Small fabrication shops buy standard 5 x 10 ft steel sheet and want to profile it in-house. They need a CNC plasma cutting table that cuts anywhere on a full sheet and draws the fume away beneath it. The shop already has the plasma source, compressor, computer and extraction fan.

The table arrives in pieces, goes through an ordinary workshop door and is put together with hand tools. Sheets come by hoist. Cut parts sometimes tip up and catch the torch, which must not wreck the machine. Hot slag must be easy to clear out. An operator at the front, at the controls or beside the moving part must be able to stop motion and arc. One fault must not defeat that stop, and releasing it must not restart anything. Owners also want a place near the torch for a pointer or scribe.

It is a mid-priced product, 100 a year.

| Item | Target or limit |
|---|---|
| Sheet, every point reachable | 1524 x 3048 mm |
| Heaviest sheet | 12.7 mm steel; bed sag under 6 mm |
| Floor space, height | 2.7 x 4.1 m, 1.6 m |
| Mass without sheet | 750 kg |
| Heaviest piece to carry in | 35 kg |
| Height of the sheet | 700 to 850 mm |
| Torch tip rises above sheet support | 100 mm |
| Rapid travel | 200 mm/s |
| Smallest commanded step | 0.02 mm |
| Force when touching the sheet | 40 N |
| Extraction | 1.9 m³/s through two 250 mm hoses; 0.8 m/s past a full sheet |
| Torch | 65 A, 35 mm barrel, 11 mm lead |
| Control supply | 115 V, 500 W |

# The design

**What the sheet and the torch demand**

A 12.7 mm sheet weighs 1.524 × 3.048 × 0.0127 × 7850 = 463 kg, so the bed carries about 4560 N. Cutting itself puts almost no force on the torch. The worst load comes when an axis stalls with the tip against a tipped part: 200 N at the tip, the running force of the two long-axis motors, and up to 400 N from standstill.

**What moves, and where the rails go**

| Choice | Taken | Alternative | Why it loses |
|---|---|---|---|
| Long axis | Gantry over a fixed sheet | Sheet moves under the torch | 463 kg to accelerate; 2 × 3048 = 6.1 m of floor against 4.1 m |
| Frame | Bolted | Welded in one | About 190 kg in one piece against 35 kg |
| Rails | Outboard of the legs, tops at 824 | On top of the legs | Tops at 815 + 100 = 915, a step of 145 mm over the slat tips instead of 54 |
| Drive | Pinion on the motor | 3:1 belt reduction | Finer steps than needed, and three more belts with their pulleys |

The slat tips stand at 770 mm. The gantry parks at the rear, leaving 3.1 m of the bed open to the hoist.

**A bed that gets cut up**

Thirty-four toothed slats of 3 mm steel stand loose in slotted combs, 104 mm apart, and lift out when they are spent. Three 40 × 40 × 4 tubes carry them. An outer tube takes about 37% of the load, or 0.62 N/mm with the slats. Even if it were hinged at its middle support, it would sag 5 × 0.62 × 1821⁴ / (384 × 210 000 × 116 000) = 3.6 mm. The cross members add about 1 mm.

Folded panels close the space below. The floor pans have downturned flanges, so a scraper runs over their joints. Slag is raked out through three hatches, each 540 × 340.

**Keeping the rails straight**

Rails and beam are 50 × 100 × 3 tube (I = 1.06 × 10⁶ mm⁴). With 400 N at mid-span, a rail held only at its ends would sag 400 × 3580³ / 48EI = 1.7 mm. Two stays at the middle legs bring this to 0.2 mm. The beam, with a carriage and lift taken as 30 kg, also sags 0.2 mm.

Each truck runs on eight sealed bearings, and the two side trucks have two more each on the rail's inner face. Slots let the lower and side rollers be clamped against the tube. Behind the beam, four larger bearings on two posts resist a caught torch. At its lowest the tip is 252 mm below the lower front rollers: 200 N × 252 mm = 50 N m, over a roller spacing of 67 mm, gives 760 N shared by the upper two. Pushed the other way, the lower two share 860 N. At 400 N both loads double.

**Rack drives without backlash**

A module 1.25 pinion with 20 teeth advances 78.5 mm a turn. At 1/32 microstep that is 78.5 / 6400 = 0.012 mm. Each motor gives 1.25 N m / 12.5 mm = 100 N running and twice that at a start.

A spring swings each motor plate into its rack. At 200 N the teeth push apart with 200 × tan 20° = 73 N, so the spring gives 85 N; its nut must be reset before 0.7 mm of wear eases that to 73 N. The pivot lies 0.25 mm from the pitch line, so the drive force hardly turns the plate.

The limit switches trip 14 mm before the buffers. Stopping from 250 mm/s in 9 mm takes 3.5 m/s², or 200 N for an estimated 57 kg of gantry, which is what the two motors give.

**Finding the sheet**

A Tr12 × 3 screw lifts the torch through 140 mm. Its lead angle of about 5° should make it self-locking; with a greased nut that is close, so it has to be tested with the power off. The torch rides on a second, free slide: when the tip touches, the slide stops, a switch opens and the surface is known. The slide can float 18.6 mm.

**Stopping it**

Three latching buttons stand on the front end of the cable tray, on the right upright and on the control box. Each opens two channels of a safety relay, which drops two contactors in series. A separate reset button restarts the drives. Beside the left upright the nearest stop can be 1.5 m away, so that side needs one too before release.

**How the pieces are made**

At 100 a year, dedicated press tools or castings would not pay. Nearly everything is cut from sheet or bar.

| Pieces | Material | Process |
|---|---|---|
| Legs, brackets, uprights, truck plates | S235, 6 mm | Laser, folded where needed, powder coated |
| Braces | S235 angle, 4 mm | Sawn, drilled, powder coated |
| Members | S235, 4 mm | Laser, folded, powder coated, as 90 × 75 and 120 × 75 aren't rolled this thin; their bends have still to be drawn |
| Rails, beam, bearers, joists | S235 tube | Sawn, drilled, oiled |
| Slats, slat combs | S235, 3 mm | Laser; combs folded |
| Panels, pans, control box, lid | DC01, 1.5 mm | Laser, folded |
| Most lift pieces | 6061-T6 | Milled |
| Spacers, strikers, posts | 11SMnPb30 | Turned |
| Pinions | C45 | Turned, hobbed, teeth hardened |
| Pivot bushes | Phosphor bronze | Turned |

Folding asks for one inside radius per thickness and for holes kept clear of the bends. Slots and clearance holes take up the spread of folded and welded pieces.

Racks, bearings, profile guides, lift screw, motors, drivers, switches, drag chains, safety relay and torch are bought.

**Order of assembly**

1. Stand the legs and joists; bolt the braces; lay floor and panels.
2. Lay in the bearers, whose ends hang under the end members; add upper members, rail brackets and tray arms; fit control box, combs and slats.
3. Bolt on the rails, with racks already welded, and their stays.
4. Push the trucks on; add drives, beam and carriage.
5. Screw on the lift, built aside, then the torch.
6. Fit trays and chains; wire and home.

**Check against the brief**

| Target | Verdict |
|---|---|
| Sheet 1524 × 3048 | Met between the switches: 1532 × 3232. Only 4 mm spare each side in X, and the sheet must lie at least 68 mm forward of the bed's middle |
| Sag under 6 mm | Met: under 5 mm |
| 2.7 × 4.1 × 1.6 m | Met: about 2.37 × 3.70 × 1.42 m |
| 750 kg | Estimated at 660 kg; to be weighed |
| 35 kg a piece | Met: a rail with its rack is about 28 kg |
| Workshop door, hand tools | Met: the widest piece, a side panel, is 854 × 570; frame, rails and gantry bolt together |
| Sheet height 700–850 | Met: 770 |
| Tip rises 100 | Met: 130 |
| 200 mm/s | Designed for 250; to be tested |
| Step 0.02 | Met: 0.012 |
| Touch 40 N | About 2.2 kg of slide plus 10 N of lead pull, 32 N; to be tested |
| 0.8 m/s past the sheet | 1.9 / (1.80 × 3.64 − 4.65) = 1.0 m/s on average; to be tested, as both outlets are on the left |
| Torch | Met: bore 35.2; the lead has its own lane in both chains |
| 115 V, 500 W | 400 W estimated; to be tested |
| Stop despite one fault | Drives: two channels and two contactors, to be validated. Arc: missed, as one torch relay starts it and a welded contact would keep it on. The safety relay has no contact to spare, so the one that feeds the torch relay's coil must break the start line itself, in series with that relay's; the motion board's circuit has to be redrawn for that, and a short between that line's wires has still to be ruled out |
| Stop within the operator's reach | Missed beside the left upright, which needs a button of its own |
| No restart on release | Met: the safety relay waits for the reset button |
| Caught torch wrecks nothing | Missed: I reckon with 200 N, but from standstill the two Y motors can push with 400 N. The torch needs a breakaway mount, no heavier than the block it replaces, that lets go below 200 N and thereby stops motion and arc |
| Mid-priced | Not costed; the parts have to be quoted, and the buyer asked for a price limit |

Weak spots that stay open:

- Each Y motor sees an estimated 50 times its rotor's inertia. Microstepping must keep it from ringing; if it rings or loses steps on test, the 3:1 belt reduction has to come in.
- The chains bend at radius 55, five diameters of the torch lead, so the lead is a wearing part. Its maker has to confirm that radius for constant flexing, or the chains must bend wider.
- The strap for a pointer or scribe hangs 82 mm above the slats. It comes off, by one screw, when parts are likely to tip higher. That relies on the operator, so it must be made to swing clear when struck.

The gravest: there are no fences, and the gantry can push with 400 N. The operator relies on the stop buttons and shaded eye protection. Pressure-sensitive edges on the gantry's rear and, ahead of the lift, across its front must trip the safety relay; their give has to be worked out from its run-out and may cost Y travel. The manual has the shop hang welding curtains round the table before the first cut, to keep the arc's light from others.

The stop button on the left, the contact in the start line, the breakaway mount and the pressure-sensitive edges aren't in the model that follows. All of them hold up its release, and the breakaway mount must be in before the caught torch is tested.

design.py (build123d, millimetres) builds the pieces and their assembly, and ends with product, the parts list, where each made piece names the folder of its shop programs. Its other words: bodies: what moves as one, the first standing still; joins: how the copies of a body hold; joints: a tree, each at 0 in the pose drawn; stops: copies that meet at the end of a range; loops: pins that close a linkage; couples: gears, screws, belts and cables; followers: pushed along until they touch; springs: their two ends; order: each copy with the way it comes from, and how far; show: about six seconds of the product at work; beside: lies by the product; carries: the load of its use; yearly: how many are made in a year; spec: the ratings, loads, sizes and flows of such a product; drives: what moves each axis; tools: tool points with their payload; harnesses: wires and cables with their ends, holds and runs, cut to length. Part 1 of 6:

FILE: design.py
"""CNC plasma cutting table, 5 x 10 ft: bolted frame, slat bed over a downdraft plenum, rack-driven gantry, floating torch lift."""
import math
from collections import defaultdict
from functools import cache
from itertools import pairwise

from build123d import *


RIGHT, BACK, UP = Vector(1, 0, 0), Vector(0, 1, 0), Vector(0, 0, 1)
LEFT, FRONT, DOWN = -RIGHT, -BACK, -UP
LOW = (Align.CENTER, Align.CENTER, Align.MIN)
SIDES = (-1, 1)

# Stock
PLATE, PLATE_R = 6, 8  # legs, brackets and trucks, and their inside bend radius
PLATE_BEND = PLATE + PLATE_R
STRIP = 3  # slats, holders and small brackets; bent at one thickness
SKIN = 1.5  # panels, pans and covers; bent at one thickness
CLEAR = {3: 3.4, 4: 4.5, 5: 5.5, 6: 6.6, 8: 9, 10: 11}  # ISO 273 medium clearance holes
PITCH = {3: 0.5, 4: 0.7, 5: 0.8, 6: 1, 8: 1.25, 10: 1.5, 16: 1.5}  # coarse, but for the cable glands
TAP_DRILL = {3: 2.5, 4: 3.3, 5: 4.2, 6: 5, 8: 6.8, 16: 14.5}
COUNTERBORE, COUNTERSINK = {4: 8, 5: 10, 6: 11}, {4: 9, 6: 13.5}  # for ISO 4762 and ISO 10642 heads
POINT = 0.3  # length of a 118 degree drill's point, in diameters
LEAD_IN = 0.5  # chamfer of seats and hubs
ACROSS_FLATS = {3: 5.5, 4: 7, 5: 8, 6: 10, 8: 13, 10: 16}
NUT_H, THIN_NUT_H = {3: 2.4, 4: 3.2, 5: 4.7, 6: 5.2, 8: 6.8, 10: 8.4}, {6: 3, 8: 4, 10: 5}
LOCK_NUT_H = {6: 7, 8: 9.2}
WASHER_T = 1.6

# Stepper motor, NEMA 23
STEPPER_S, STEPPER_L, STEPPER_CORNER, STEPPER_FRONT, STEPPER_REAR = 56.4, 112, 4, 5, 14  # side, length, chamfer and the two end caps
STEPPER_HOLES, STEPPER_HOLE, STEPPER_RELIEF, STEPPER_PILOT, STEPPER_PILOT_H = 47.14, 5.1, 9.6, 38.1, 1.6
SHAFT_D, SHAFT_L, SHAFT_FLAT, SHAFT_FLAT_L = 8, 21, 7.5, 15
HEADER_W, HEADER_H, HEADER_OUT, HEADER_WELL, HEADER_WALL, HEADER_Z = 18, 11, 8, 7, 1, STEPPER_REAR / 2 - STEPPER_L  # JST VH socket on the rear cap

# Profile rail and square block, size 15
PROFILE_W, PROFILE_H, PROFILE_WAIST, PROFILE_PITCH, PROFILE_END, PROFILE_HEAD, PROFILE_SINK = 15, 15, 11, 60, 6, 7.5, 5.3
RUNNER_W, RUNNER_L, RUNNER_STEEL_L, RUNNER_H, RUNNER_GAP, RUNNER_HOLES, RUNNER_THREAD = 34, 61.4, 39.4, 28, 4.3, 26, 5

# Microswitch V3 with a roller lever: x along its body, y toward the lever
SWITCH_L, SWITCH_H, SWITCH_T, SWITCH_HOLE, SWITCH_HOLES_X, SWITCH_HOLES_Y = 27.8, 15.9, 10.3, 3.1, 22.2, 10.3
SWITCH_HINGE, PLUNGER_X, PLUNGER_TOP = (-11.5, SWITCH_H / 2 + 0.25, SWITCH_T / 2), 6.3, 10.9
LEVER_L, LEVER_TILT, LEVER_ROLLER = 25, 6.9, 4.8
SPADE_W, SPADE_L, COMMON_X, CONTACT_Y = 4.8, 8, -9, {"NC": 4.5, "NO": -1.5}  # push-on terminals, also of the mains inlet

# Flange bolt M8, DIN 6921, and grease nipple M6, DIN 71412 A
FLANGE_BOLT_L, FLANGE_BOLT_HEAD, FLANGE_BOLT_RIM = 16, 8, 18
NIPPLE_THREAD, NIPPLE_FLATS, NIPPLE_HEXAGON, NIPPLE_BEAD, NIPPLE_H = 5.5, 7, 3, 6.5, 10.5

# Enclosed supply, with its nine terminals on a step at +x
SUPPLY_L, SUPPLY_W, SUPPLY_H, SUPPLY_STEP, SUPPLY_FAN = 215, 115, 30, 17, 60
SUPPLY_HOLES, SUPPLY_THREAD = [(sx * 75, sy * 25) for sx in SIDES for sy in SIDES], 4
SUPPLY_WAYS, SUPPLY_PITCH, SUPPLY_TERMINAL_Z = 9, 9.5, 17
SUPPLY_ROW = ((SUPPLY_L - SUPPLY_STEP) / 2, 3 + (SUPPLY_WAYS * SUPPLY_PITCH - SUPPLY_W) / 2)

# Emergency stop button, 22 device: z = 0 is the panel's front
NUT_SEAT = 2  # the nuts of button and sockets, behind a panel of the usual thickness
BUTTON_D, BUTTON_THREAD, BUTTON_COLLAR, BUTTON_COLLAR_H, BUTTON_STEM = 22, 13, 29.5, 11, 18
BUTTON_HEAD, BUTTON_HEAD_H, BUTTON_RISE, BUTTON_TRAVEL, BUTTON_NUT, BUTTON_NUT_H = 40, 19, 39, 5, 29, 6
CONTACT_W, CONTACT_L, CONTACT_DEEP, CONTACT_WIRE_Z = 10, 38, 47, -39

# Reset button, 22 device with one contact block, IEC 60947-5-1: z = 0 is the panel's front
RESET_BEZEL, RESET_BEZEL_H, RESET_THREAD, RESET_BUTTON, RESET_RAISE, RESET_TRAVEL = 29.5, 11, 22, 22.5, 6, 4
RESET_PANEL, RESET_BLOCKS, RESET_BLOCK_L, RESET_DEPTH = NUT_SEAT, [-10], 40, 52
BUTTON_HOLE, BUTTON_NOTCH_W, BUTTON_NOTCH_REACH, RESET_GRIP = 22.4, 3.2, 24.1, 1.6  # the lid's hole, the notch for the key, and the lid with its coat

# The stop button in a sealed box with an M12 connector toward +y: z = 0 is the box's back
STATION_S, STATION_H, STATION_SEAM, STATION_HOLES, STATION_THREAD, STATION_PORT_Z, STATION_PORT_L = 68, 53, 36, (-24, 24), 8, 20, 12

# Mains inlet C14 with fuse and switch, IEC 60320
INLET_W, INLET_H, INLET_T, INLET_BEHIND, INLET_WELL, INLET_SCREWS = 31, 51.5, 3, 24, 16.5, (-20, 20)
INLET_CUT_W, INLET_CUT_H, INLET_CUT_R, INLET_PLUG_Y, ROCKER_Y, ROCKER_TILT = 27.5, 47.5, 2, -13.5, 14, 9
ROCKER_AT = (0, ROCKER_Y, INLET_T - 1)
INLET_PINS = {"L": (-7, INLET_PLUG_Y - 2), "N": (7, INLET_PLUG_Y - 2), "PE": (0, INLET_PLUG_Y + 2)}
ROCKER_IN, ROCKER_OUT = ({"L": (-4, ROCKER_Y + s * 3.5), "N": (4, ROCKER_Y + s * 3.5)} for s in SIDES)

# Axial fan
FAN_S, FAN_T, FAN_P, FAN_HOLE, FAN_FLANGE = 60, 25, 50, 4.3, 4
FAN_BORE, FAN_HUB, FAN_BLADES, FAN_STRUT, FAN_WIRE, LEAD_STUB = 57, 31, 7, 3, 1.2, 12
FILTER_S, FILTER_D, FILTER_WALL, FILTER_LUG, MAT_T = 64, 56, 1.5, 2, 6  # its filter guard

# Panel socket M12 female, A-coded, IEC 61076-2-101: z = 0 is the panel's front
SOCKET_THREAD, SOCKET_MATE, SOCKET_CORE, SOCKET_WELL, SOCKET_FLANGE = 16, 12, 8, 9, 20
SOCKET_FACE, SOCKET_TAIL, SOCKET_CUP, SOCKET_NUT, SOCKET_NUT_H = 4, 15, 4, 19, 3
SOCKET_PIN_D = {4: 1, 8: 0.8, 12: 0.6}
SOCKET_RINGS = {4: [(4, 5)], 8: [(7, 5.5), (1, 0)], 12: [(9, 5.8), (3, 2.2)]}  # contacts, and the circle that they stand on
SOCKET_PINS = {pins: [Vector(0, d / 2).rotate(Axis.Z, 360 * (k - 0.5) / count) for count, d in rings for k in range(count)] for pins, rings in SOCKET_RINGS.items()}

# Frame
FRAME_W, FRAME_L, LEG_H = 1820, 3660, 815
HALF_W, HALF_L, HALF_BAY = FRAME_W / 2, FRAME_L / 2, FRAME_L / 4
INNER_X, INNER_Y = HALF_W - PLATE, HALF_L - PLATE
LEG_W, LEG_FOOT, LEG_KNEE = 172, 105, 195
LEG_WEB, LEG_WEB_TOP = 100, 28  # inward flange of a middle leg, below and beside the bed
BOLT_IN = (42, 143)  # bolt columns, from the leg's corner
BOLT_Z = (752, 778)
BRACE_BOLT_Z = (106, 128, 150)  # side braces take the lower two, cross braces the upper two
ANGLE_T = 4
MEMBER_L, MEMBER_H, MEMBER_LEDGE, MEMBER_Z = 1790, 90, 75, 713
LEDGE_Z = MEMBER_Z + ANGLE_T
BRACE, CROSS_BRACE_L, SIDE_BRACE_L = 50, 1790, 1780
CROSS_BRACE_Z, SIDE_BRACE_Z = 165, 143  # top faces
CROSS_TIE_Y = FRAME_L / 6  # pairs of screws in the side braces, at the frame's third points
CROSS_TIE_H, CROSS_TIE_TAB, CROSS_TIE_SCREW, CROSS_TIE_NOTCH = 42, 34, 20, 46  # the ties that they hold, notched over the floor joists
MIDDLE_L, MIDDLE_H, MIDDLE_BOLT_IN, MIDDLE_BOLT_Z = 1740, 120, 70, (575, 640)

# Bed
SLAT_L, SLAT_TOP, SLAT_PITCH, SLAT_FIRST, SLATS_A_BAY = 1780, 770, 104, 70, 17
TOOTH_PITCH, TOOTH_DEEP, TEETH = 36, 25, 50
SLAT_STEP_X, SLAT_STEP_Z, SLAT_SEAT_Z, SLAT_SLOT = 822, 724, 732, 3.4
SLAT_NOTCH = 12  # over a holder's web: the holders may stand 9 wider or narrower, and a hot slat may grow
HOLDER_X, HOLDER_TOP, HOLDER_FOOT, HOLDER_L = 848, 760, 32, 1799
HOLDER_SLOT_Z = SLAT_SEAT_Z - 1  # the combs keep the slats upright, and the bearers carry them
HOLDER_Y = SLAT_FIRST + SLAT_PITCH * (SLATS_A_BAY - 1) / 2
HOLDER_SCREW_X, HOLDER_SCREWS = 866, (-676, 0, 676)
DIVIDER_L, DIVIDER_T, DIVIDER_TOP = 1760, 4, 769
BEARER, BEARER_WALL, BEARER_R, BEARER_L, BEARER_X = 40, 4, 6, 3590, (-490, 0, 490)
BEARER_BOLT_IN, BEARER_MIDDLE_Y = 48, 45
BEARER_BOLT_Y = (BEARER_BOLT_IN - INNER_Y, BEARER_MIDDLE_Y, INNER_Y - BEARER_BOLT_IN)

# Plenum
PANEL_W, PANEL_PITCH, PANEL_FLANGE = 854, 855, 25
END_PANEL_H, SIDE_PANEL_H = MEMBER_Z - CROSS_BRACE_Z, MEMBER_Z - SIDE_BRACE_Z
PANEL_SCREWS, PANEL_SCREW_IN = (-300, 0, 300), 15
WALL_SCREWS = [s * PANEL_PITCH / 2 + x for s in SIDES for x in PANEL_SCREWS]
PAN_L, PAN_W, PAN_FLANGE, PAN_FLANGE_L, PAN_RELIEF, PAN_SCREW_X, PAN_SCREW_Y = 1754, 452, 30, 1705, 12, 866, 150
PANS_Y = [(k - 1.5) * PAN_W for k in range(4)]  # from the middle of a bay
JOIST, JOIST_WALL, JOIST_R, JOIST_L, JOIST_X = 40, 2, 4, len(PANS_Y) * PAN_W, 285  # two in each bay carry the pans' flanges at their third points
JOIST_TOP, JOIST_BOSS_D, JOIST_BOSS_L, JOIST_THREAD, JOIST_SCREW_HOLE = SIDE_BRACE_Z + SKIN - PAN_FLANGE, 16, PAN_FLANGE - SKIN, 10, 7
LEVELLER_Y, LEVELLER_D, LEVELLER_H, LEVELLER_STUD, LEVELLER_FLATS, LEVELLER_HEXAGON = 550, 50, 24, 80, 13, 6  # M10 feet of the joists
SEAL_L, SEAL_T, SEAL_W = FRAME_W - 2 * LEG_WEB, 18, 20
SEAL_CAP_W, SEAL_CAP_SCREWS = 70, [(x, (PLATE + PANEL_SCREW_IN) * (-1) ** k) for k, x in enumerate(WALL_SCREWS)]
HATCH_W, HATCH_H, HATCH_SILL, HATCH_LAP = 540, 340, 36, 30  # clean-out openings
HATCH_SCREWS = [(k * (HATCH_W + HATCH_LAP) / 2, s * (HATCH_H + HATCH_LAP) / 2) for k in (-1, 0, 1) for s in SIDES]
COLLAR_D, COLLAR_L = 249, 80  # spigot for 250 mm hose

# Rails, beam and racks. A guide tube lies along x with its guided face on y = 0 and its rack on the far face.
TUBE_W, TUBE_H, TUBE_WALL, TUBE_R = 50, 100, 3, 6
RAIL_L, RAIL_X, RAIL_Z = 3640, 1020, 774
RAIL_BOLT_Y, RAIL_BOLT_Z = 1790, 19
RAIL_WASHER_W, RAIL_WASHER_H = 22, 62
BOSS_D, BOSS_L = 25, 16  # takes the stay bolt of a middle leg
STAY_FLATS, STAY_L = 22, RAIL_X - TUBE_W - BOSS_L - HALF_W
BRACKET_IN, BRACKET_OUT, BRACKET_H, BRACKET_FLANGE = 161, RAIL_X + PLATE - HALF_W, 102, 78
BRACKET_TIP, BRACKET_KNEE = 51, 28
WINDOW_W, WINDOW_H, WINDOW_X, WINDOW_Z = 31, 59, 76.5, 760.5
BEAM_L, BEAM_Z = 1870, 1055
GANTRY_Y, CARRIAGE_X = 1628, -143
Y_END, X_END = 1630, 780  # where the trucks meet their buffers
MODULE, PINION_TEETH, PRESSURE_ANGLE, BACKLASH = 1.25, 20, 20, 0  # a spring keeps both flanks in touch
PINION_R = MODULE * PINION_TEETH / 2
PINION_HUB_D, PINION_L, PINION_SCREW_Z = 20, 23, 17.5
RACK, RACK_Z, Y_RACK_TEETH, X_RACK_TEETH = 12, 38, 926, 440
TAB_W, TAB_H, TAB_Z = 42, 90, -78  # stop tab
TAB_RELIEF, TAB_RELIEF_H = 6.5, 18  # lets a motor cover slide off under the beam
STRIKER_Y, STRIKER_Z, STRIKER_D, STRIKER_TIP, STRIKER_NOSE = 67, -64.5, 8, 2, 8  # a switch's roller climbs its nose and runs on along it
STRIKER_L, STRIKER_THREAD, STRIKER_OUT, STRIKER_SLOT = 51, 24, 36, 10  # it trips 14 before the buffer; an axis stops from 250 mm/s in 9
STRIKER_NECK, STRIKER_NECK_L = 4.6, 2  # the thread's relief
BUMPER_D, BUMPER_L, BUMPER_STUD, BUMPER_Y, BUMPER_Z = 15, 15, 6, 82, -56  # rubber buffer
FOOT_IN, FOOT_OUT, FOOT_HALF, FOOT_T, FOOT_TOP = 890, 995, 50, 8, BEAM_Z - TUBE_H / 2
FOOT_Z = FOOT_TOP - FOOT_T
FOOT_BOLT_X, FOOT_SLOT, FOOT_BOLTS = 965, 12, [(sx * 13, sy * 26) for sx in SIDES for sy in SIDES]

# Trucks, in the frame of their guide tube
ROLLER_D, ROLLER_W, ROLLER_BORE = 28, 9, 8  # ball bearing 638-2RS
TRUCK_GAP = 3
DECK_IN = TUBE_H / 2 + TRUCK_GAP
DECK_OUT = DECK_IN + PLATE
WEB_OUT = -TRUCK_GAP - PLATE
ROLLER_Z, SIDE_ROLLER_Y = TUBE_H / 2 + ROLLER_D / 2, -ROLLER_D / 2
TOP_ROLLER_X, BOTTOM_ROLLER_X, UPPER_SIDE_X, LOWER_SIDE_X = 72, 54, 108, 87
WEB_TOP_HALF, WEB_BOTTOM_HALF, WEB_BOTTOM = 88, 68, -80
EAR, NOTCH_HALF, NOTCH_Y = 14, 16, 34
ROLLER_SLOT = (11, 8.4)  # a washer covers it on each face
TOP_DECK_Y, BOTTOM_DECK_Y, DECK_SHOULDER_Y, DECK_STEP_Y = 103, 86, 60, 48
TRUCK_HALF = LOWER_SIDE_X + EAR
SPACER_D, SPACER_BORE, SPACER_L = 14, 8.4, 10.5
REAR_ROLLER_X, REAR_ROLLER_Y = 44, TUBE_W + ROLLER_D / 2  # a low pair on each side truck opposes the side rollers
BACK_ROLLER_D, BACK_ROLLER_W, BACK_ROLLER_BORE = 42, 13, 15  # ball bearing 6302-2RS: the carriage has a high and a low pair behind the beam
POST_X, POST_Y, POST_D, POST_L = 58, TUBE_W + BACK_ROLLER_D / 2, 20, 2 * DECK_IN  # their posts pass the rack and tie the carriage's plates together
POST_JOURNALS, POST_PLAY, POST_THREAD = (22, 33), 0.02, 16  # the lower and the upper journal's length
CLIP_T, CLIP_GROOVE_D, CLIP_GROOVE_W, CLIP_PLAY = 1, 14.3, 1.1, 0.1  # circlip DIN 471 15 x 1
CLIP_BACK, CLIP_LUG_H, CLIP_LUG_W, CLIP_GAP, CLIP_HOLE = 2.2, 3.6, 3.4, 3.3, 1.7
UPRIGHT_TOP, UPRIGHT_HALF, UPRIGHT_FLANGE = FOOT_Z - RAIL_Z, 70, 94
GUSSET_X, GUSSET_FOOT, GUSSET_HEAD, GUSSET_SNIPE = 50, 20, 84, 10  # two in each upright, under its cover
CARRIAGE_TOP = 95
COVER_HALF, COVER_Y, COVER_DEEP, COVER_TOP, COVER_TAB = 55.5, 110, 102, UPRIGHT_TOP - PLATE - 1, 20
COVER_SCREW = (66, 48)
CARRIER_SCREWS = ((92, 46), (110, 46))
SWITCH_REACH = 14.5  # from a switch's middle to its roller, pressed by 2.7 of its 3
SWITCH_PRESSED, SWITCH_SWING = 6.2, 6.8
SWITCH_X, RIDING_REACH, SWITCH_RIDING = 72, 14.8, 5.5  # a truck's switch, and its roller and lever on a striker
STRAP_W, STRAP_L, STRAP_T, STRAP_TAB, STRAP_SCREW_Y, STRAP_PITCH = 26, 144, 2, 26, 15, 25

# Sprung rack drives
MOTOR_X, MOTOR_Y = -12, TUBE_W + RACK - MODULE + PINION_R
DRIVE_T, DRIVE_Z, DRIVE_HALF, DRIVE_SWING = 5, DECK_OUT + 0.1, 29, 3
SERRATED_D, SERRATED_BORE, SERRATED_T = 9, 5.3, 0.6  # locks a motor screw, and keeps its tip off the truck
PIVOT, PIVOT_D, PIVOT_FLANGE_D, PIVOT_FLANGE_T = (38, 61), 12, 20, 4.6
PIVOT_L, PIVOT_PLAY, PIVOT_EDGE = DRIVE_T + 0.3, 0.05, 0.3
KEEPER, KEEPER_SLOT, KEEPER_EAR, PIVOT_EAR = (-32, 33), 12.4, 12, 12  # a second bush, in a slot, only holds the plate down
DRIVE_FOLLOW = 1.5  # the slot runs on past the mesh by this angle, so that the pinion follows 1.3 of run-out and wear
LUG_Y, LUG_HALF, LUG_H, LUG_SLOT = 6, 12, 35, (12, 7)
GLAND_D, GLAND_BORE, GLAND_THREAD, GLAND_FLATS, GLAND_L, GLAND_Z = 16, 10, 8, 19, 22, 168  # grips a Y motor's cable
ELBOW_RISE, ELBOW_R = 17, 12  # the left gland is an elbow that points to the rear, so that the long chain passes outside its cable
GLAND_GRIP, JACKET_L = GLAND_L - 4, {"left": 18, "right": 32}  # the jacket ends so far behind the grip, and only the cores turn in the elbow
TENSION_Z = DRIVE_Z + 24
SPRING_D, SPRING_WIRE, SPRING_COILS, SPRING_FREE, SPRING_L = 12.6, 1.8, 5, 23, 18  # 85 N as fitted; the teeth part with 73 N at full thrust

# Drag chains and trays
CHAIN_H, CHAIN_W, CHAIN_IN_H, CHAIN_IN_W, CHAIN_R, CHAIN_PITCH = 35, 73, 25, 57, 55, 46
CHAIN_END, CHAIN_HOLE, CHAIN_STUD, CHAIN_TONGUE, CHAIN_TOOTH, CHAIN_FLOOR = 40, 20, 11, 14, 6, (CHAIN_H - CHAIN_IN_H) / 2
CHAIN_PIN, CHAIN_CHEEK, CHAIN_PLAY, CHAIN_BAR_W, CHAIN_BAR_T = 14, 30, 0.2, 20, 3
CHAIN_BEND, CHAIN_BACK_BEND = 50, {"y": 4, "x": 0}  # where two links meet: the long chain sags and glides, the short one carries itself
LEAD_SIDE, LEAD_LANE, CABLE_LANE, SEPARATOR_Y, SEPARATOR_T, SHELF_Z = {"y": -1, "x": 1}, 21, -8, 13, 2, 8  # a separator parts the torch lead from the cables
TRAY_W, TRAY_H, TRAY_T = 90, 20, 3
Y_TRAY_L, Y_TRAY_X, Y_TRAY_Z = 3630, -1105, 734.5
FENCE_L, FENCE_H, FENCE_T, FENCE_Y = 2000, 57, 2, 400  # side guides, where the long chain glides
GLIDE_L, GLIDE_W, GLIDE_SCREWS, GLIDE_THREAD = 600, 12, (-250, 0, 250), 20  # bars that carry it behind its fixed end
X_TRAY_Y, X_TRAY_SCREW_X, TRAY_SCREW = 151, 912, 25
Y_CHAIN_FIXED, X_CHAIN_FIXED = 930, 140  # the first pins
Y_CHAIN_MOVING, X_CHAIN_MOVING = (1735, 1016), (-22, 1145)  # the last pins: along the axis, and high
CHAIN_LINKS, CHAIN_SAG = {"y": 61, "x": 27}, {"y": 48, "x": 0}  # sag of a free metre: the long chain glides on itself
GUIDE_LINKS = (3, 6, *range(9, CHAIN_LINKS["y"] - 1, 4))  # the long chain's leads are measured off at these links
GLIDES_AT = [(Y_CHAIN_FIXED + CHAIN_END + GLIDE_L / 2, s * (TRAY_W / 2 - TRAY_T - FENCE_T - GLIDE_W / 2 - 0.5)) for s in SIDES]
CHAIN_REACH = {"y": (Y_CHAIN_FIXED - Y_CHAIN_MOVING[0], Y_CHAIN_MOVING[1] - Y_TRAY_Z - TRAY_T - CHAIN_H / 2),
               "x": (X_CHAIN_MOVING[0] - X_CHAIN_FIXED, X_CHAIN_MOVING[1] - FOOT_TOP - TRAY_T - CHAIN_H / 2)}
Y_CARRIER_STUD, X_CARRIER_STUD = (75, 68), (106, 95)  # earth studs of gantry and carriage
ARM_Y = (BOLT_IN[0] - HALF_L, -BOLT_IN[1], HALF_L - BOLT_IN[0])
ARM_Z, ARM_UNDER_Z, ARM_TOP_Z, ARM_NECK, ARM_FLANGE, ARM_BACK = 610, 652, 792, 20, 40, 22

# Torch lift: x from the torch's axis, y from the beam's front face, z from the floor
LIFT_W, LIFT_T, LIFT_Z0, LIFT_Z1 = 84, 10, 935, 1297
LIFT_FACE = WEB_OUT - LIFT_T
LIFT_SCREWS, LIFT_SINK = [(s * 10, z) for s in SIDES for z in (983, 1095)], 6
GUIDE_X, GUIDE_L, GUIDE_Z, GUIDE_BLOCK_Z = 25, 220, 1055, 1045
GUIDE_Z0, GUIDE_Z1 = GUIDE_Z - GUIDE_L / 2, GUIDE_Z + GUIDE_L / 2
RIB_H, RIB_X0, RIB_X1 = 2, PROFILE_W / 2 - GUIDE_X, 17  # the left rail's datum shoulder; the right rail is set to it
SCREW_Y = -67
MOTOR_PLATE_T, MOTOR_PLATE_L, MOTOR_SEAT_D, NOSE_CHAMFER = 8, 90, 38.2, 12
MOTOR_PLATE_SCREWS, MOTOR_PLATE_THREAD = [(s * 30, LIFT_FACE + LIFT_T / 2) for s in SIDES], 14
BLOCK_Z0, BLOCK_Z1, BLOCK_L = 1248, 1266, 66
BLOCK_SCREWS = [(s * 30, (BLOCK_Z0 + BLOCK_Z1) / 2) for s in SIDES]
BEARING_D, BEARING_W, BEARING_BORE, BEARING_RING = 22, 7, 8, 12.5  # ball bearing 608
TAIL_BEARING_D, TAIL_BEARING_W, TAIL_BEARING_RING, TAIL_HOLE, LIFT_FOOT_L = 16, 5, 10.6, 14, 60  # ball bearing 688
RETAINER_T, RETAINER_BORE, RETAINER_SCREW_X = 3, 18, 18
LEAD_D, LEAD, LEAD_Z0, LEAD_Z1, LEAD_END_D, LEAD_FLATS = 12, 3, 938, 1283, 6.35, 5.5  # Tr12 x 3
LEAD_SHOULDER_Z, LEAD_TAIL_Z, LEAD_WAY = BLOCK_Z1 - 2 * BEARING_W, GUIDE_Z0 + 0.3, 14
LEAD_NUT_D, LEAD_NUT_L, LEAD_NUT_FLANGE, LEAD_NUT_FLANGE_T, LEAD_NUT_PCD = 22, 20, 44, 5, 31
NUT_SEAT_D, NUT_RECESS_L, NUT_RECESS_W, NUT_RECESS_R, NUT_RECESS = 22.5, 46, 24, 5, 7.5  # the nut is centred on its screw, then tightened
COUPLING_D, COUPLING_L, COUPLING_Z, COUPLING_SCREWS = 20, 25, 1272, (5, 20)
BUFFER_L = 34  # reach of the lift's stop
FOOT_SCREWS, STOP_SCREWS = ((-25, 940), (25, 940)), ((20, 1184), (33, 1174))
STOP_X0, STOP_H, HOME_X = 10, 27, 27
SADDLE_W, SADDLE_L, SADDLE_Z0, SADDLE_Z1, SADDLE_SINK = 92, 44, 1000, 1080, 8.5
SADDLE_BACK = LIFT_FACE - RUNNER_H
SADDLE_FACE = SADDLE_BACK - SADDLE_L
LIFT_DOWN, LIFT_UP = GUIDE_Z0 - SADDLE_Z0, GUIDE_Z1 - SADDLE_Z1
RIBS_Z = ((GUIDE_Z0, GUIDE_Z1 - 1), (GUIDE_Z1 + STOP_H, BLOCK_Z0))  # their ends locate foot, stop and bearing block
FLOAT_L = SADDLE_Z1 - SADDLE_Z0
FLOAT_Z, FLOAT_TRAVEL = SADDLE_Z0 + RUNNER_L / 2, FLOAT_L - RUNNER_L
FLOAT_STOP_X, FLOAT_STOP_Y = 7, SADDLE_FACE + 5.5
FLOAT_SWITCH_X, FLOAT_SWITCH_Z = 31.5, 1012
DOG_W, DOG_L, DOG_H, DOG_SCREW, DOG_SINK = 30, 26, 44, (28, 1064), 6
SLIDE_W, SLIDE_T, SLIDE_Z0, SLIDE_Z1 = 90, 6, 935, 1216
SLIDE_BACK = SADDLE_FACE - RUNNER_H
SLIDE_FACE = SLIDE_BACK - SLIDE_T
SLIDE_SPARE_HOLES = [(s * 15, z) for s in SIDES for z in (DOG_SCREW[1], 1114)]
CLAMP_W, CLAMP_L, CLAMP_H, CLAMP_BORE = 86, 67, 76, 35.2
CLAMP_BOLT_Z, CLAMP_SIDE_SCREW, CLAMP_SIDE_THREAD = (951, 971, 991), (-180, 996), 10
CLAMP_SCREWS = [(s * 30, z) for s in SIDES for z in (950, 990)]
TORCH_D, TORCH_Y, TORCH_TIP_Z, TORCH_L, TORCH_BODY_L, TORCH_HOSE = 35, -160, 818, 340, 127, 4
BOOT_R, BOOT_BEND, BOOT_TOWARD, BOOT_TIP_D = 80, 60, 150, 17  # the lead bends its boot over to the left and rear

# Control box on the left rear panel: x toward the front, y up, z outward
BOX_W, BOX_H, BOX_DEEP, BOX_Z = 440, 320, 140, 480
BOX_BOLTS = [(sx * 190, sy * 130) for sx in SIDES for sy in SIDES]
BOX_LIP, BOX_SEAM, GASKET_T, GASKET_SEATED, GASKET_END = 18, 0.2, 3, 2, 8
LID_GAP, LID_FLANGE, LID_TOP = 0.5, 20, BOX_DEEP + GASKET_SEATED + SKIN
LID_SCREWS = [(sx * 150, sy * (BOX_H / 2 - 10.5)) for sx in SIDES for sy in SIDES]
CLINCH_HOLE, CLINCH_BODY = {4: 5.4, 6: 8.7}, {4: (7.9, 2), 6: (11, 4)}
STANDOFF_D, STUD_L, RING_T = 4.2, 10, 0.8  # M3 standoffs, M4 studs, ring terminals
GEAR_W, GEAR_H, GEAR_T, GEAR_Z = 424, 282, 2, SKIN + NUT_H[6]
GEAR_TOP = GEAR_Z + GEAR_T
MOTORS = ("x", "z", "left", "right")
SUPPLY_AT, DRIVERS_AT, BOARD_AT = (120, -32), [(-120 + 50 * k, -72) for k in range(len(MOTORS))], (-137, 62)
DRIVER_L, DRIVER_W, DRIVER_H, DRIVER_FOOT, DRIVER_HOLES = 118, 34, 75.5, 3, 112
DRIVER_CASE_L, DRIVER_CASE_H, DRIVER_ROW, DRIVER_PITCH = 100, 65.5, (5, 26), 5.08
BOARD_W, BOARD_H, BOARD_T, BOARD_R, BOARD_RISE = 160, 100, 1.6, 2, 8
BOARD_HOLES, BOARD_TOP = [(sx * 68, sy * 44) for sx in SIDES for sy in SIDES], GEAR_Z + BOARD_RISE + BOARD_T
USB_Y, USB_RISE, USB_W, USB_H = 90, 5.5, 15, 14  # opening for a USB-B plug
LAMP_Y, LAMP_D, BEZEL_W, BEZEL_H = (71, 77), 3, 10.5, 8  # light pipe of the board's power and status lamps
LAMPS = [(-BOX_W / 2, y, BOARD_TOP + LAMP_D / 2) for y in LAMP_Y]
DIN_W, DIN_H, DIN_BACK, DIN_T = 35, 7.5, 27, 1  # top-hat rail, IEC 60715
DIN_AT, DIN_L, DIN_SCREW_X, DIN_LIP, END_STOP_W = (3, 60), 116, 45, 5.5, 6
DRIVER_SCREWS = [(x, y + s * DRIVER_HOLES / 2) for x, y in DRIVERS_AT for s in SIDES]
DIN_SCREWS = [(DIN_AT[0] + s * DIN_SCREW_X, DIN_AT[1]) for s in SIDES]
SPLITTER_W, SPLITTER_L, SPLITTER_H, SPLITTER_PITCH, SPLITTER_ROWS, SPLITTER_WAYS = 44, 46, 31, 6, 16, 7  # two-pole distribution block
CONTACTOR_W, CONTACTOR_L, CONTACTOR_H, CONTACTOR_STEP = 18, 85, 65, 49
CONTACTOR_WAYS = {("1", "2"): (4.5, 22), ("21", "22"): (-4.5, 22), ("A1", "A2"): (-4.5, 38)}  # its terminals, in the upper and the lower end
RELAY_W, RELAY_H, RELAY_NOSE_L, RELAY_PITCH = 22.5, 120, 55, 5  # safety relay
RELAY_TIERS = ((99, 80, 66), (77, 100, 90))  # length, top, and the height of the terminals
RELAY_WAYS = {(1, 0): ("13", "23", "33", "34"), (1, 1): ("A1", "A2", "14", "24"), (-1, 0): ("43", "44", "S33", "S34"), (-1, 1): ("S12", "S22", "S11", "S21")}  # by end and tier
EARTH_STUDS, LID_STUD, WALL_STUD = ((150, 105), (150, 130), (122, 118)), (120, 100), (-BOX_W / 2, 45, 35)
ROOF_STUD, TABLE_STUD = (95, BOX_H / 2, 60), (-BOX_W / 2 - 50, 90, 0)
STOP_AT, RESET_AT, INLET_Y, VENT_Y, WALL_Z, FAN_Y, FAN_Z = (50, 112), (85, 40), 96, -75, 55, -112, 44
FAN_SCREW_D, FAN_SCREW_L = 5.5, 13
SOCKETS = {"x": (4, -30, 98), "z": (4, -30, 65), "left": (4, -62, 98), "right": (4, -62, 65), "source": (12, 2, 98),  # pins, y and z
           "carriage switch": (8, 34, 98), "right switch": (8, 66, 98), "left switch": (8, 98, 98), "gantry stop": (8, 34, 65), "front stop": (8, 130, 98)}

# Leads and their ties
TORCH_LEAD_D, WORK_LEAD_D, MOTOR_CABLE_D, EARTH_WIRE_D = 11, 10, 6.9, 3.7
SWITCH_CABLE_D, STOP_CABLE_D, CORE_D = {"left": 4.7, "right": 5.4, "carriage": 6.8}, 5.4, 1.4
SIGNAL_CABLE_D = {2: 3.5, 4: 3.9, 6: 4.5, 8: 4.9}  # by their number of 0.14 mm2 cores
PHASE_CABLE_D, SUPPLY_CABLE_D, FEED_WIRE_D = 5.7, 5.6, 3  # 4 x 0.5, 2 x 0.75 and 1.5 mm2
MOUNT, MOUNT_H = 19, 4.5  # stick-on mount, in the control box only
CRADLE_L, CRADLE_W, CRADLE_H, CRADLE_FLOOR, CRADLE_THREAD = 18, 12, 7, 2, 8  # screwed mount
LEG_TIE, BEAM_TIE_X, UPRIGHT_TIES, DECK_TIE, CARRIER_TIE = (70, BOX_Z), BEAM_L / 2 - 10, ((-28, 110), (-28, -30)), (0, 68), (96, 80)
HOME_TIE, TOP_DECK_TIE = (-20, 38), (26, 93)  # under the left truck, and under the carriage's top plate
TRAY_TIES, STOP_TIES = {"y": (1380, 1760), "x": (-800, -350)}, range(-1440, 1500, 575)  # along the trays
LIFT_TIE, STOP_TIE, SADDLE_TIE = (15, WEB_OUT, 1287), (LIFT_W / 2, LIFT_FACE - 25, GUIDE_Z1 + 20), (SADDLE_W / 2, SADDLE_FACE + 15, SADDLE_Z1 - 10)
GANTRY_STOP, FRONT_STOP = (30, WEB_OUT, 120), (-1660, TRAY_W / 2, 11.5)  # stop stations on the right upright and on the long tray
TORCH_PLUG_D, TORCH_PLUG_L, TORCH_PLUG_AT = 36, 110, (-1060, 1380)
WORK_PLUG_D, WORK_PLUG_L, WORK_PLUG_AT = 24, 70, (-1190, 1480)
WORK_CLAMP_X, WORK_CLAMP_Z, WORK_CLAMP_LEAN, WORK_CLAMP_L, WORK_CLAMP_W, WORK_CLAMP_GAPE = -822, 742, 42, 125, 22, 60


# ---------------------------------------------------------------- helpers


def at(point, way=UP, x=None):
    """A place whose z points along way."""
    way = Vector(way)
    return Location(Plane(Vector(point), x_dir=x or (RIGHT if abs(way.Z) > 0.9 else UP.cross(way)), z_dir=way))


def facing(way, points):
    """Places for holes and fasteners on a face that looks along way."""
    return [at(point, way) for point in points]


def outline(corners):
    """A flat shape through corners (x, y) or (x, y, radius)."""
    with BuildSketch() as shape:
        Polygon(*[c[:2] for c in corners], align=None)
        for x, y, radius in [c for c in corners if len(c) == 3]:
            fillet(shape.vertices().sort_by_distance((x, y, 0))[0], radius)
    return shape.sketch


def both_halves(corners):
    """The corners of a shape that is symmetric about x = 0, from those of its right half."""
    return [*corners, *[(-c[0], *c[1:]) for c in reversed(corners)]]


def fold(start, end, back, up, t, r, high):
    """A square bend and its flange. start to end is the sharp outside corner; the sheet lies toward back and ends r + t short of it."""
    start, end = Vector(start), Vector(end)
    with BuildPart() as flange:
        with BuildSketch(Plane(start, x_dir=back, z_dir=back.cross(up))):
            with Locations((r + t, r + t)):
                Circle(r + t)
                Circle(r, mode=Mode.SUBTRACT)
            Rectangle(r + t, r + t, align=Align.MIN, mode=Mode.INTERSECT)
            if high > r + t:
                with Locations((0, r + t)):
                    Rectangle(t, high - r - t, align=Align.MIN)
        extrude(amount=(end - start).length, dir=(end - start).normalized())
    return flange.part


def pan(length, width, high):
    """A sheet on z = 0 with its four edges folded up."""
    x, y, bend = length / 2, width / 2, 2 * SKIN
    with BuildPart() as sheet:
        Box(length - 2 * bend, width - 2 * bend, SKIN, align=LOW)
        for s in SIDES:
            add(fold((bend - x, s * y, 0), (x - bend, s * y, 0), FRONT * s, UP, SKIN, SKIN, high))
            add(fold((s * x, bend - y, 0), (s * x, y - bend, 0), LEFT * s, UP, SKIN, SKIN, high))
    return sheet.part


def block(x0, x1, y0, y1, z0, z1):
    return Solid.make_box(x1 - x0, y1 - y0, z1 - z0, Plane((x0, y0, z0)))


def turned(profile):
    """A round body about z from its half section (r, z)."""
    with BuildPart() as body:
        with BuildSketch(Plane.XZ):
            add(outline(profile))
        revolve(axis=Axis.Z)
    return body.part


def sleeve(outer, bore, length):
    with BuildPart() as body:
        Cylinder(outer / 2, length, align=LOW)
        Hole(bore / 2)
    return body.part


def blind_thread(d, deep):
    """The room of a thread below z = 0, with its core hole three pitches deeper and the drill's point."""
    core, floor = TAP_DRILL[d] / 2, -deep - 3 * PITCH[d]
    return turned([(0, floor - POINT * TAP_DRILL[d]), (core, floor), (core, -deep), (d / 2, -deep), (d / 2, 0), (0, 0)])


def seat_bore(d, deep):
    """The room of a flat-bottomed seat below z = 0, with its lead-in."""
    return turned([(0, -deep), (d / 2, -deep), (d / 2, -LEAD_IN), (d / 2 + LEAD_IN, 0), (0, 0)])


def angle_bar(length, ledge, high):
    """An angle along x with its heel on the axis, the ledge toward +y and the upright up, or down if high is negative."""
    t = math.copysign(ANGLE_T, high)
    with BuildPart() as bar:
        with BuildSketch(Plane.YZ):
            add(outline([(0, 0), (ledge, 0), (ledge, t), (ANGLE_T, t), (ANGLE_T, high), (0, high)]))
        extrude(amount=length / 2, both=True)
    return bar.part


def switch_holes(place):
    """The two screw holes of a switch, on its side face z = 0."""
    return [(place * Pos(s * SWITCH_HOLES_X / 2, -s * SWITCH_HOLES_Y / 2, 0)).position for s in SIDES]


def motor_holes(x, y, z):
    return [(x + sx * STEPPER_HOLES / 2, y + sy * STEPPER_HOLES / 2, z) for sx in SIDES for sy in SIDES]


def guide_holes(length):
    count = int((length - 2 * PROFILE_END) // PROFILE_PITCH) + 1
    return [(k - (count - 1) / 2) * PROFILE_PITCH for k in range(count)]


def guide_block_holes(x, y, z):
    return [(x + sx * RUNNER_HOLES / 2, y, z + sz * RUNNER_HOLES / 2) for sx in SIDES for sz in SIDES]


# Switches: under each end of a truck, on the lift's stop and on its saddle
TRUCK_SWITCH = {s: at((s * SWITCH_X, STRIKER_Y - STRIKER_D / 2 - RIDING_REACH, -DECK_OUT - SWITCH_T * (s > 0)), UP * s, RIGHT * s) for s in SIDES}
HOME_SWITCH = at((HOME_X, LIFT_FACE - BUFFER_L - SWITCH_T, GUIDE_Z1 + SWITCH_REACH), BACK, RIGHT)
FLOAT_SWITCH = at((FLOAT_SWITCH_X, SADDLE_FACE, FLOAT_SWITCH_Z), FRONT, RIGHT)


# ---------------------------------------------------------------- frame

LEG_FACE = [(PLATE_BEND, 0), (LEG_FOOT, 0, 6), (LEG_W, LEG_KNEE, 150), (LEG_W, LEG_H, 10), (PLATE_BEND, LEG_H)]
LEG_HOLES = [(u, z) for u in BOLT_IN for z in BOLT_Z] + [(BOLT_IN[0], z) for z in BRACE_BOLT_Z]
WEB_FACE = [(PLATE_BEND, 0), (LEG_WEB, 0, 6), (LEG_WEB, MEMBER_Z - 1, 6), (LEG_WEB_TOP, MEMBER_Z - 1, 6), (LEG_WEB_TOP, LEG_H, 6), (PLATE_BEND, LEG_H)]
WEB_HOLES = [(MIDDLE_BOLT_IN, z) for z in MIDDLE_BOLT_Z] + [(BOLT_IN[0], z) for z in BRACE_BOLT_Z[1:]]


def leg(second_face, second_holes):
    """A folded leg with its outside corner on the z axis and its flanges along +x and +y."""
    with BuildPart() as plate:
        with BuildSketch(Plane.XZ):
            add(outline(LEG_FACE))
            with Locations(*LEG_HOLES):
                Circle(CLEAR[8] / 2, mode=Mode.SUBTRACT)
        extrude(amount=-PLATE)
        add(fold((0, 0, 0), (0, 0, LEG_H), RIGHT, BACK, PLATE, PLATE_R, PLATE_BEND))
        with BuildSketch(Plane.YZ):
            add(outline(second_face))
            with Locations(*second_holes):
                Circle(CLEAR[8] / 2, mode=Mode.SUBTRACT)
        extrude(amount=PLATE)
    return plate.part


def make_corner_leg():
    return leg(LEG_FACE, LEG_HOLES)


def make_cable_leg():
    """The corner leg beside the control box."""
    with BuildPart() as plate:
        add(make_corner_leg())
        with Locations(at((LEG_TIE[0], 0, LEG_TIE[1]), FRONT)):
            Hole(4 / 2, PLATE)
    return plate.part


def make_middle_leg_right():
    return leg(WEB_FACE, WEB_HOLES)


def make_middle_leg_left():
    with BuildPart() as plate:
        mirror(make_middle_leg_right(), about=Plane.YZ)
    return plate.part


def upper_member(half_span):
    """An angle with a mitred ledge, four bolts at each end and tapped holes for two panels."""
    with BuildPart() as member:
        add(angle_bar(MEMBER_L, MEMBER_LEDGE, MEMBER_H))
        for s in SIDES:
            split(bisect_by=Plane((s * MEMBER_L / 2, 0, 0), z_dir=(-s, -1, 0)))
        with Locations(*facing(FRONT, [(s * (half_span - u), 0, z - MEMBER_Z) for s in SIDES for u in BOLT_IN for z in BOLT_Z])):
            Hole(CLEAR[8] / 2, ANGLE_T)
        with Locations(*[(x, PANEL_SCREW_IN, 0) for x in WALL_SCREWS]):
            Hole(5 / 2, ANGLE_T)
    return member.part


def make_end_member():
    with BuildPart() as member:
        add(upper_member(HALF_W))
        with Locations(*[(x, BEARER_BOLT_IN, 0) for x in BEARER_X]):
            Hole(CLEAR[8] / 2, ANGLE_T)
    return member.part


def make_side_member():
    with BuildPart() as member:
        add(upper_member(HALF_BAY))
        with Locations(*[(x, INNER_X - HOLDER_SCREW_X, 0) for x in HOLDER_SCREWS]):
            Hole(5 / 2, ANGLE_T)
    return member.part


def make_middle_member():
    with BuildPart() as member:
        add(angle_bar(MIDDLE_L, MEMBER_LEDGE, -MIDDLE_H))
        with Locations(*facing(FRONT, [(s * (HALF_W - MIDDLE_BOLT_IN), 0, z - MEMBER_Z + BEARER) for s in SIDES for z in MIDDLE_BOLT_Z])):
            Hole(CLEAR[8] / 2, ANGLE_T)
        with Locations(*[(x, BEARER_MIDDLE_Y - PLATE, 0) for x in BEARER_X]):
            Hole(CLEAR[8] / 2, ANGLE_T)
    return member.part


def brace(length, half_span):
    with BuildPart() as bar:
        add(angle_bar(length, BRACE, -BRACE))
        with Locations(*facing(FRONT, [(s * (half_span - BOLT_IN[0]), 0, z - CROSS_BRACE_Z) for s in SIDES for z in BRACE_BOLT_Z[1:]])):
            Hole(CLEAR[8] / 2, ANGLE_T)
        with Locations(*[(x, PANEL_SCREW_IN, 0) for x in WALL_SCREWS]):
            Hole(5 / 2, ANGLE_T)
    return bar.part


def make_cross_brace():
    return brace(CROSS_BRACE_L, HALF_W)


def make_side_brace():
    with BuildPart() as bar:
        add(brace(SIDE_BRACE_L, HALF_BAY))
        with Locations(*[(y + s * PAN_SCREW_Y, INNER_X - PAN_SCREW_X, 0) for y in PANS_Y for s in SIDES]):
            Hole(5 / 2, ANGLE_T)
        with Locations(*facing(FRONT, [(CROSS_TIE_Y - HALF_BAY, 0, z - SIDE_BRACE_Z) for z in BRACE_BOLT_Z[:2]])):
            Hole(CLEAR[8] / 2, ANGLE_T)
    return bar.part


def make_mirrored_side_brace():
    with BuildPart() as bar:
        mirror(make_side_brace(), about=Plane.YZ)
    return bar.part


def make_cross_tie():  # keeps the side braces from spreading and twisting under the floor
    end, bend, middle = INNER_X - ANGLE_T, 2 * STRIP, sum(BRACE_BOLT_Z[:2]) / 2
    low, high = (middle + s * CROSS_TIE_H / 2 for s in SIDES)
    with BuildPart() as tie:
        with BuildSketch(Plane.XZ):
            with Locations((0, middle)):
                Rectangle(2 * (end - bend), CROSS_TIE_H)
            with Locations(*both_halves([(JOIST_X, JOIST_TOP)])):
                RectangleRounded(CROSS_TIE_NOTCH, JOIST, 3, align=(Align.CENTER, Align.MAX), mode=Mode.SUBTRACT)
        extrude(amount=-STRIP)
        for s in SIDES:
            add(fold((s * end, 0, low), (s * end, 0, high), LEFT * s, BACK, STRIP, STRIP, CROSS_TIE_TAB))
            with Locations(*facing(RIGHT * s, [(s * end, CROSS_TIE_SCREW, z) for z in BRACE_BOLT_Z[:2]])):
                Hole(CLEAR[8] / 2, STRIP)
    return tie.part

def make_rail_bracket_right():
    """About the top outside corner of its leg."""
    taper = (BRACKET_H - BRACKET_TIP) / 2
    with BuildPart() as bracket:
        with BuildSketch(Plane.XZ):
            add(outline([(-BRACKET_IN, taper - BRACKET_H, 3), (-BRACKET_KNEE, -BRACKET_H, 150), (BRACKET_OUT - PLATE_BEND, -BRACKET_H),
                         (BRACKET_OUT - PLATE_BEND, 0), (-BRACKET_KNEE, 0, 150), (-BRACKET_IN, -taper, 3)]))
            with Locations(*[(-u, z - LEG_H) for u in BOLT_IN for z in BOLT_Z]):
                Circle(CLEAR[8] / 2, mode=Mode.SUBTRACT)
            with Locations((WINDOW_X, WINDOW_Z - LEG_H)):
                RectangleRounded(WINDOW_W, WINDOW_H, 2, mode=Mode.SUBTRACT)
        extrude(amount=PLATE)
        add(fold((BRACKET_OUT, -PLATE, -BRACKET_H), (BRACKET_OUT, -PLATE, 0), LEFT, BACK, PLATE, PLATE_R, BRACKET_FLANGE))
        with Locations(*facing(RIGHT, [(BRACKET_OUT, HALF_L - RAIL_BOLT_Y, RAIL_Z + s * RAIL_BOLT_Z - LEG_H) for s in SIDES])):
            Hole(CLEAR[8] / 2, PLATE)
    return bracket.part


def make_rail_bracket_left():
    with BuildPart() as bracket:
        mirror(make_rail_bracket_right(), about=Plane.YZ)
    return bracket.part


def make_rail_washer_plate():
    with BuildPart() as plate:
        with BuildSketch():
            RectangleRounded(RAIL_WASHER_W, RAIL_WASHER_H, 4)
            with Locations(*[(0, s * RAIL_BOLT_Z) for s in SIDES]):
                Circle(CLEAR[8] / 2, mode=Mode.SUBTRACT)
        extrude(amount=STRIP)
    return plate.part


# ---------------------------------------------------------------- bed


def make_bearer():
    with BuildPart() as tube:
        with BuildSketch(Plane.XZ):
            RectangleRounded(BEARER, BEARER, BEARER_R)
            RectangleRounded(BEARER - 2 * BEARER_WALL, BEARER - 2 * BEARER_WALL, BEARER_R - BEARER_WALL, mode=Mode.SUBTRACT)
        extrude(amount=BEARER_L / 2, both=True)
        with Locations(*[(0, y, 0) for y in BEARER_BOLT_Y]):
            Hole(CLEAR[8] / 2, BEARER)
    return tube.part


def slat_corners():
    """A slat's outline, from its lower edge: stepped over the ledges, notched over the holders, toothed on top."""
    top, step, seat, end = SLAT_TOP - MEMBER_Z, SLAT_STEP_Z - MEMBER_Z, SLAT_SEAT_Z - MEMBER_Z, SLAT_L / 2
    near, far, last_tip = HOLDER_X - SLAT_NOTCH / 2, HOLDER_X + SLAT_NOTCH / 2, (TEETH - 1) / 2 * TOOTH_PITCH
    under = [(SLAT_STEP_X, 0), (SLAT_STEP_X, step), (near, step), (near, seat), (far, seat), (far, step), (end, step),
             (end, top - (end - last_tip) * 2 * TOOTH_DEEP / TOOTH_PITCH)]
    teeth = [(last_tip - k * TOOTH_PITCH / 2, top - k % 2 * TOOTH_DEEP) for k in range(2 * TEETH - 1)]
    return [*under, *teeth, *[(-x, y) for x, y in reversed(under)]]


def make_slat():
    with BuildPart() as slat:
        with BuildSketch():
            add(outline(slat_corners()))
        extrude(amount=STRIP)
    return slat.part


def make_bay_divider():
    step = SLAT_STEP_Z - MEMBER_Z
    with BuildPart() as bar:
        with BuildSketch():
            add(outline(both_halves([(SLAT_STEP_X, 0), (SLAT_STEP_X, step), (DIVIDER_L / 2, step), (DIVIDER_L / 2, DIVIDER_TOP - MEMBER_Z)])))
        extrude(amount=DIVIDER_T)
    return bar.part


def make_slat_holder():
    """A slotted comb on x = 0 with its foot toward +x."""
    with BuildPart() as holder:
        add(block(1.5 * STRIP, HOLDER_FOOT - STRIP / 2, -HOLDER_L / 2, HOLDER_L / 2, 0, STRIP))
        add(fold((-STRIP / 2, -HOLDER_L / 2, 0), (-STRIP / 2, HOLDER_L / 2, 0), RIGHT, UP, STRIP, STRIP, HOLDER_TOP - LEDGE_Z))
        with Locations((0, 0, HOLDER_SLOT_Z - LEDGE_Z)), GridLocations(0, SLAT_PITCH, 1, SLATS_A_BAY):
            Box(STRIP, SLAT_SLOT, HOLDER_TOP - HOLDER_SLOT_Z, align=LOW, mode=Mode.SUBTRACT)
        with BuildSketch():  # slots, so that one holder fits all four places
            with Locations(*[(HOLDER_SCREW_X - HOLDER_X, y) for y in HOLDER_SCREWS]):
                SlotCenterToCenter(2 * (HALF_BAY - HOLDER_Y), CLEAR[5], rotation=90)
        extrude(amount=STRIP, mode=Mode.SUBTRACT)
    return holder.part


# ---------------------------------------------------------------- plenum


def panel(high):
    """A pan with its face on z = 0, screwed through its top and bottom flanges."""
    with BuildPart() as skin:
        add(pan(PANEL_W, high, PANEL_FLANGE))
        with Locations(*facing(BACK, [(x, 0, PANEL_SCREW_IN) for x in PANEL_SCREWS])):
            Hole(CLEAR[5] / 2)
    return skin.part


def make_end_panel():
    return panel(END_PANEL_H)


def make_side_panel():
    return panel(SIDE_PANEL_H)


def hatch_place(high):
    return Pos(0, HATCH_SILL + (HATCH_H - high) / 2)


def hatch_panel(high):
    """A panel through which slag is raked out and dropped parts are fetched."""
    with BuildPart() as skin:
        add(panel(high))
        with BuildSketch(), Locations(hatch_place(high)):
            RectangleRounded(HATCH_W, HATCH_H, 20)
            with Locations(*HATCH_SCREWS):
                Circle(CLINCH_HOLE[6] / 2)
        extrude(amount=SKIN, mode=Mode.SUBTRACT)
    return skin.part


def make_end_hatch_panel():
    return hatch_panel(END_PANEL_H)


def make_side_hatch_panel():
    return hatch_panel(SIDE_PANEL_H)


def make_hatch_cover():
    with BuildPart() as cover:
        with BuildSketch():
            RectangleRounded(HATCH_W + 2 * HATCH_LAP, HATCH_H + 2 * HATCH_LAP, 10)
            with Locations(*HATCH_SCREWS):
                Circle(CLEAR[6] / 2, mode=Mode.SUBTRACT)
        extrude(amount=SKIN)
    return cover.part


def make_duct_panel():
    with BuildPart() as skin:
        add(panel(SIDE_PANEL_H))
        Hole(COLLAR_D / 2 + 0.1)
    return skin.part


def make_box_panel():
    with BuildPart() as skin:
        add(panel(SIDE_PANEL_H))
        with Locations(at((0, BOX_Z - MEMBER_Z + SIDE_PANEL_H / 2, 0), DOWN, LEFT)):
            with Locations(*BOX_BOLTS):
                Hole(CLEAR[6] / 2, SKIN)
            with Locations(TABLE_STUD):  # for the table's earth stud
                Hole(4 / 2, SKIN)
    return skin.part


def make_duct_collar():
    return sleeve(COLLAR_D, COLLAR_D - 2 * SKIN, COLLAR_L)


def make_floor_pan():
    """Face down on z = 0: its flanges hang between the side braces, so that a scraper runs over the joints."""
    with BuildPart() as floor:
        Box(PAN_L, PAN_W - 2 * PAN_RELIEF, SKIN, align=LOW)
        Box(PAN_FLANGE_L, PAN_W - 4 * SKIN, SKIN, align=LOW)
        for s in SIDES:
            add(fold((-PAN_FLANGE_L / 2, s * PAN_W / 2, 0), (PAN_FLANGE_L / 2, s * PAN_W / 2, 0), FRONT * s, UP, SKIN, SKIN, PAN_FLANGE))
        fillet(floor.edges().filter_by(Axis.Y).group_by(Axis.Z)[-1], 10)
        with GridLocations(2 * PAN_SCREW_X, 2 * PAN_SCREW_Y, 2, 2):
            Hole(CLEAR[5] / 2)
        with GridLocations(2 * JOIST_X, 0, 2, 1):
            Hole(JOIST_SCREW_HOLE / 2)
    return floor.part
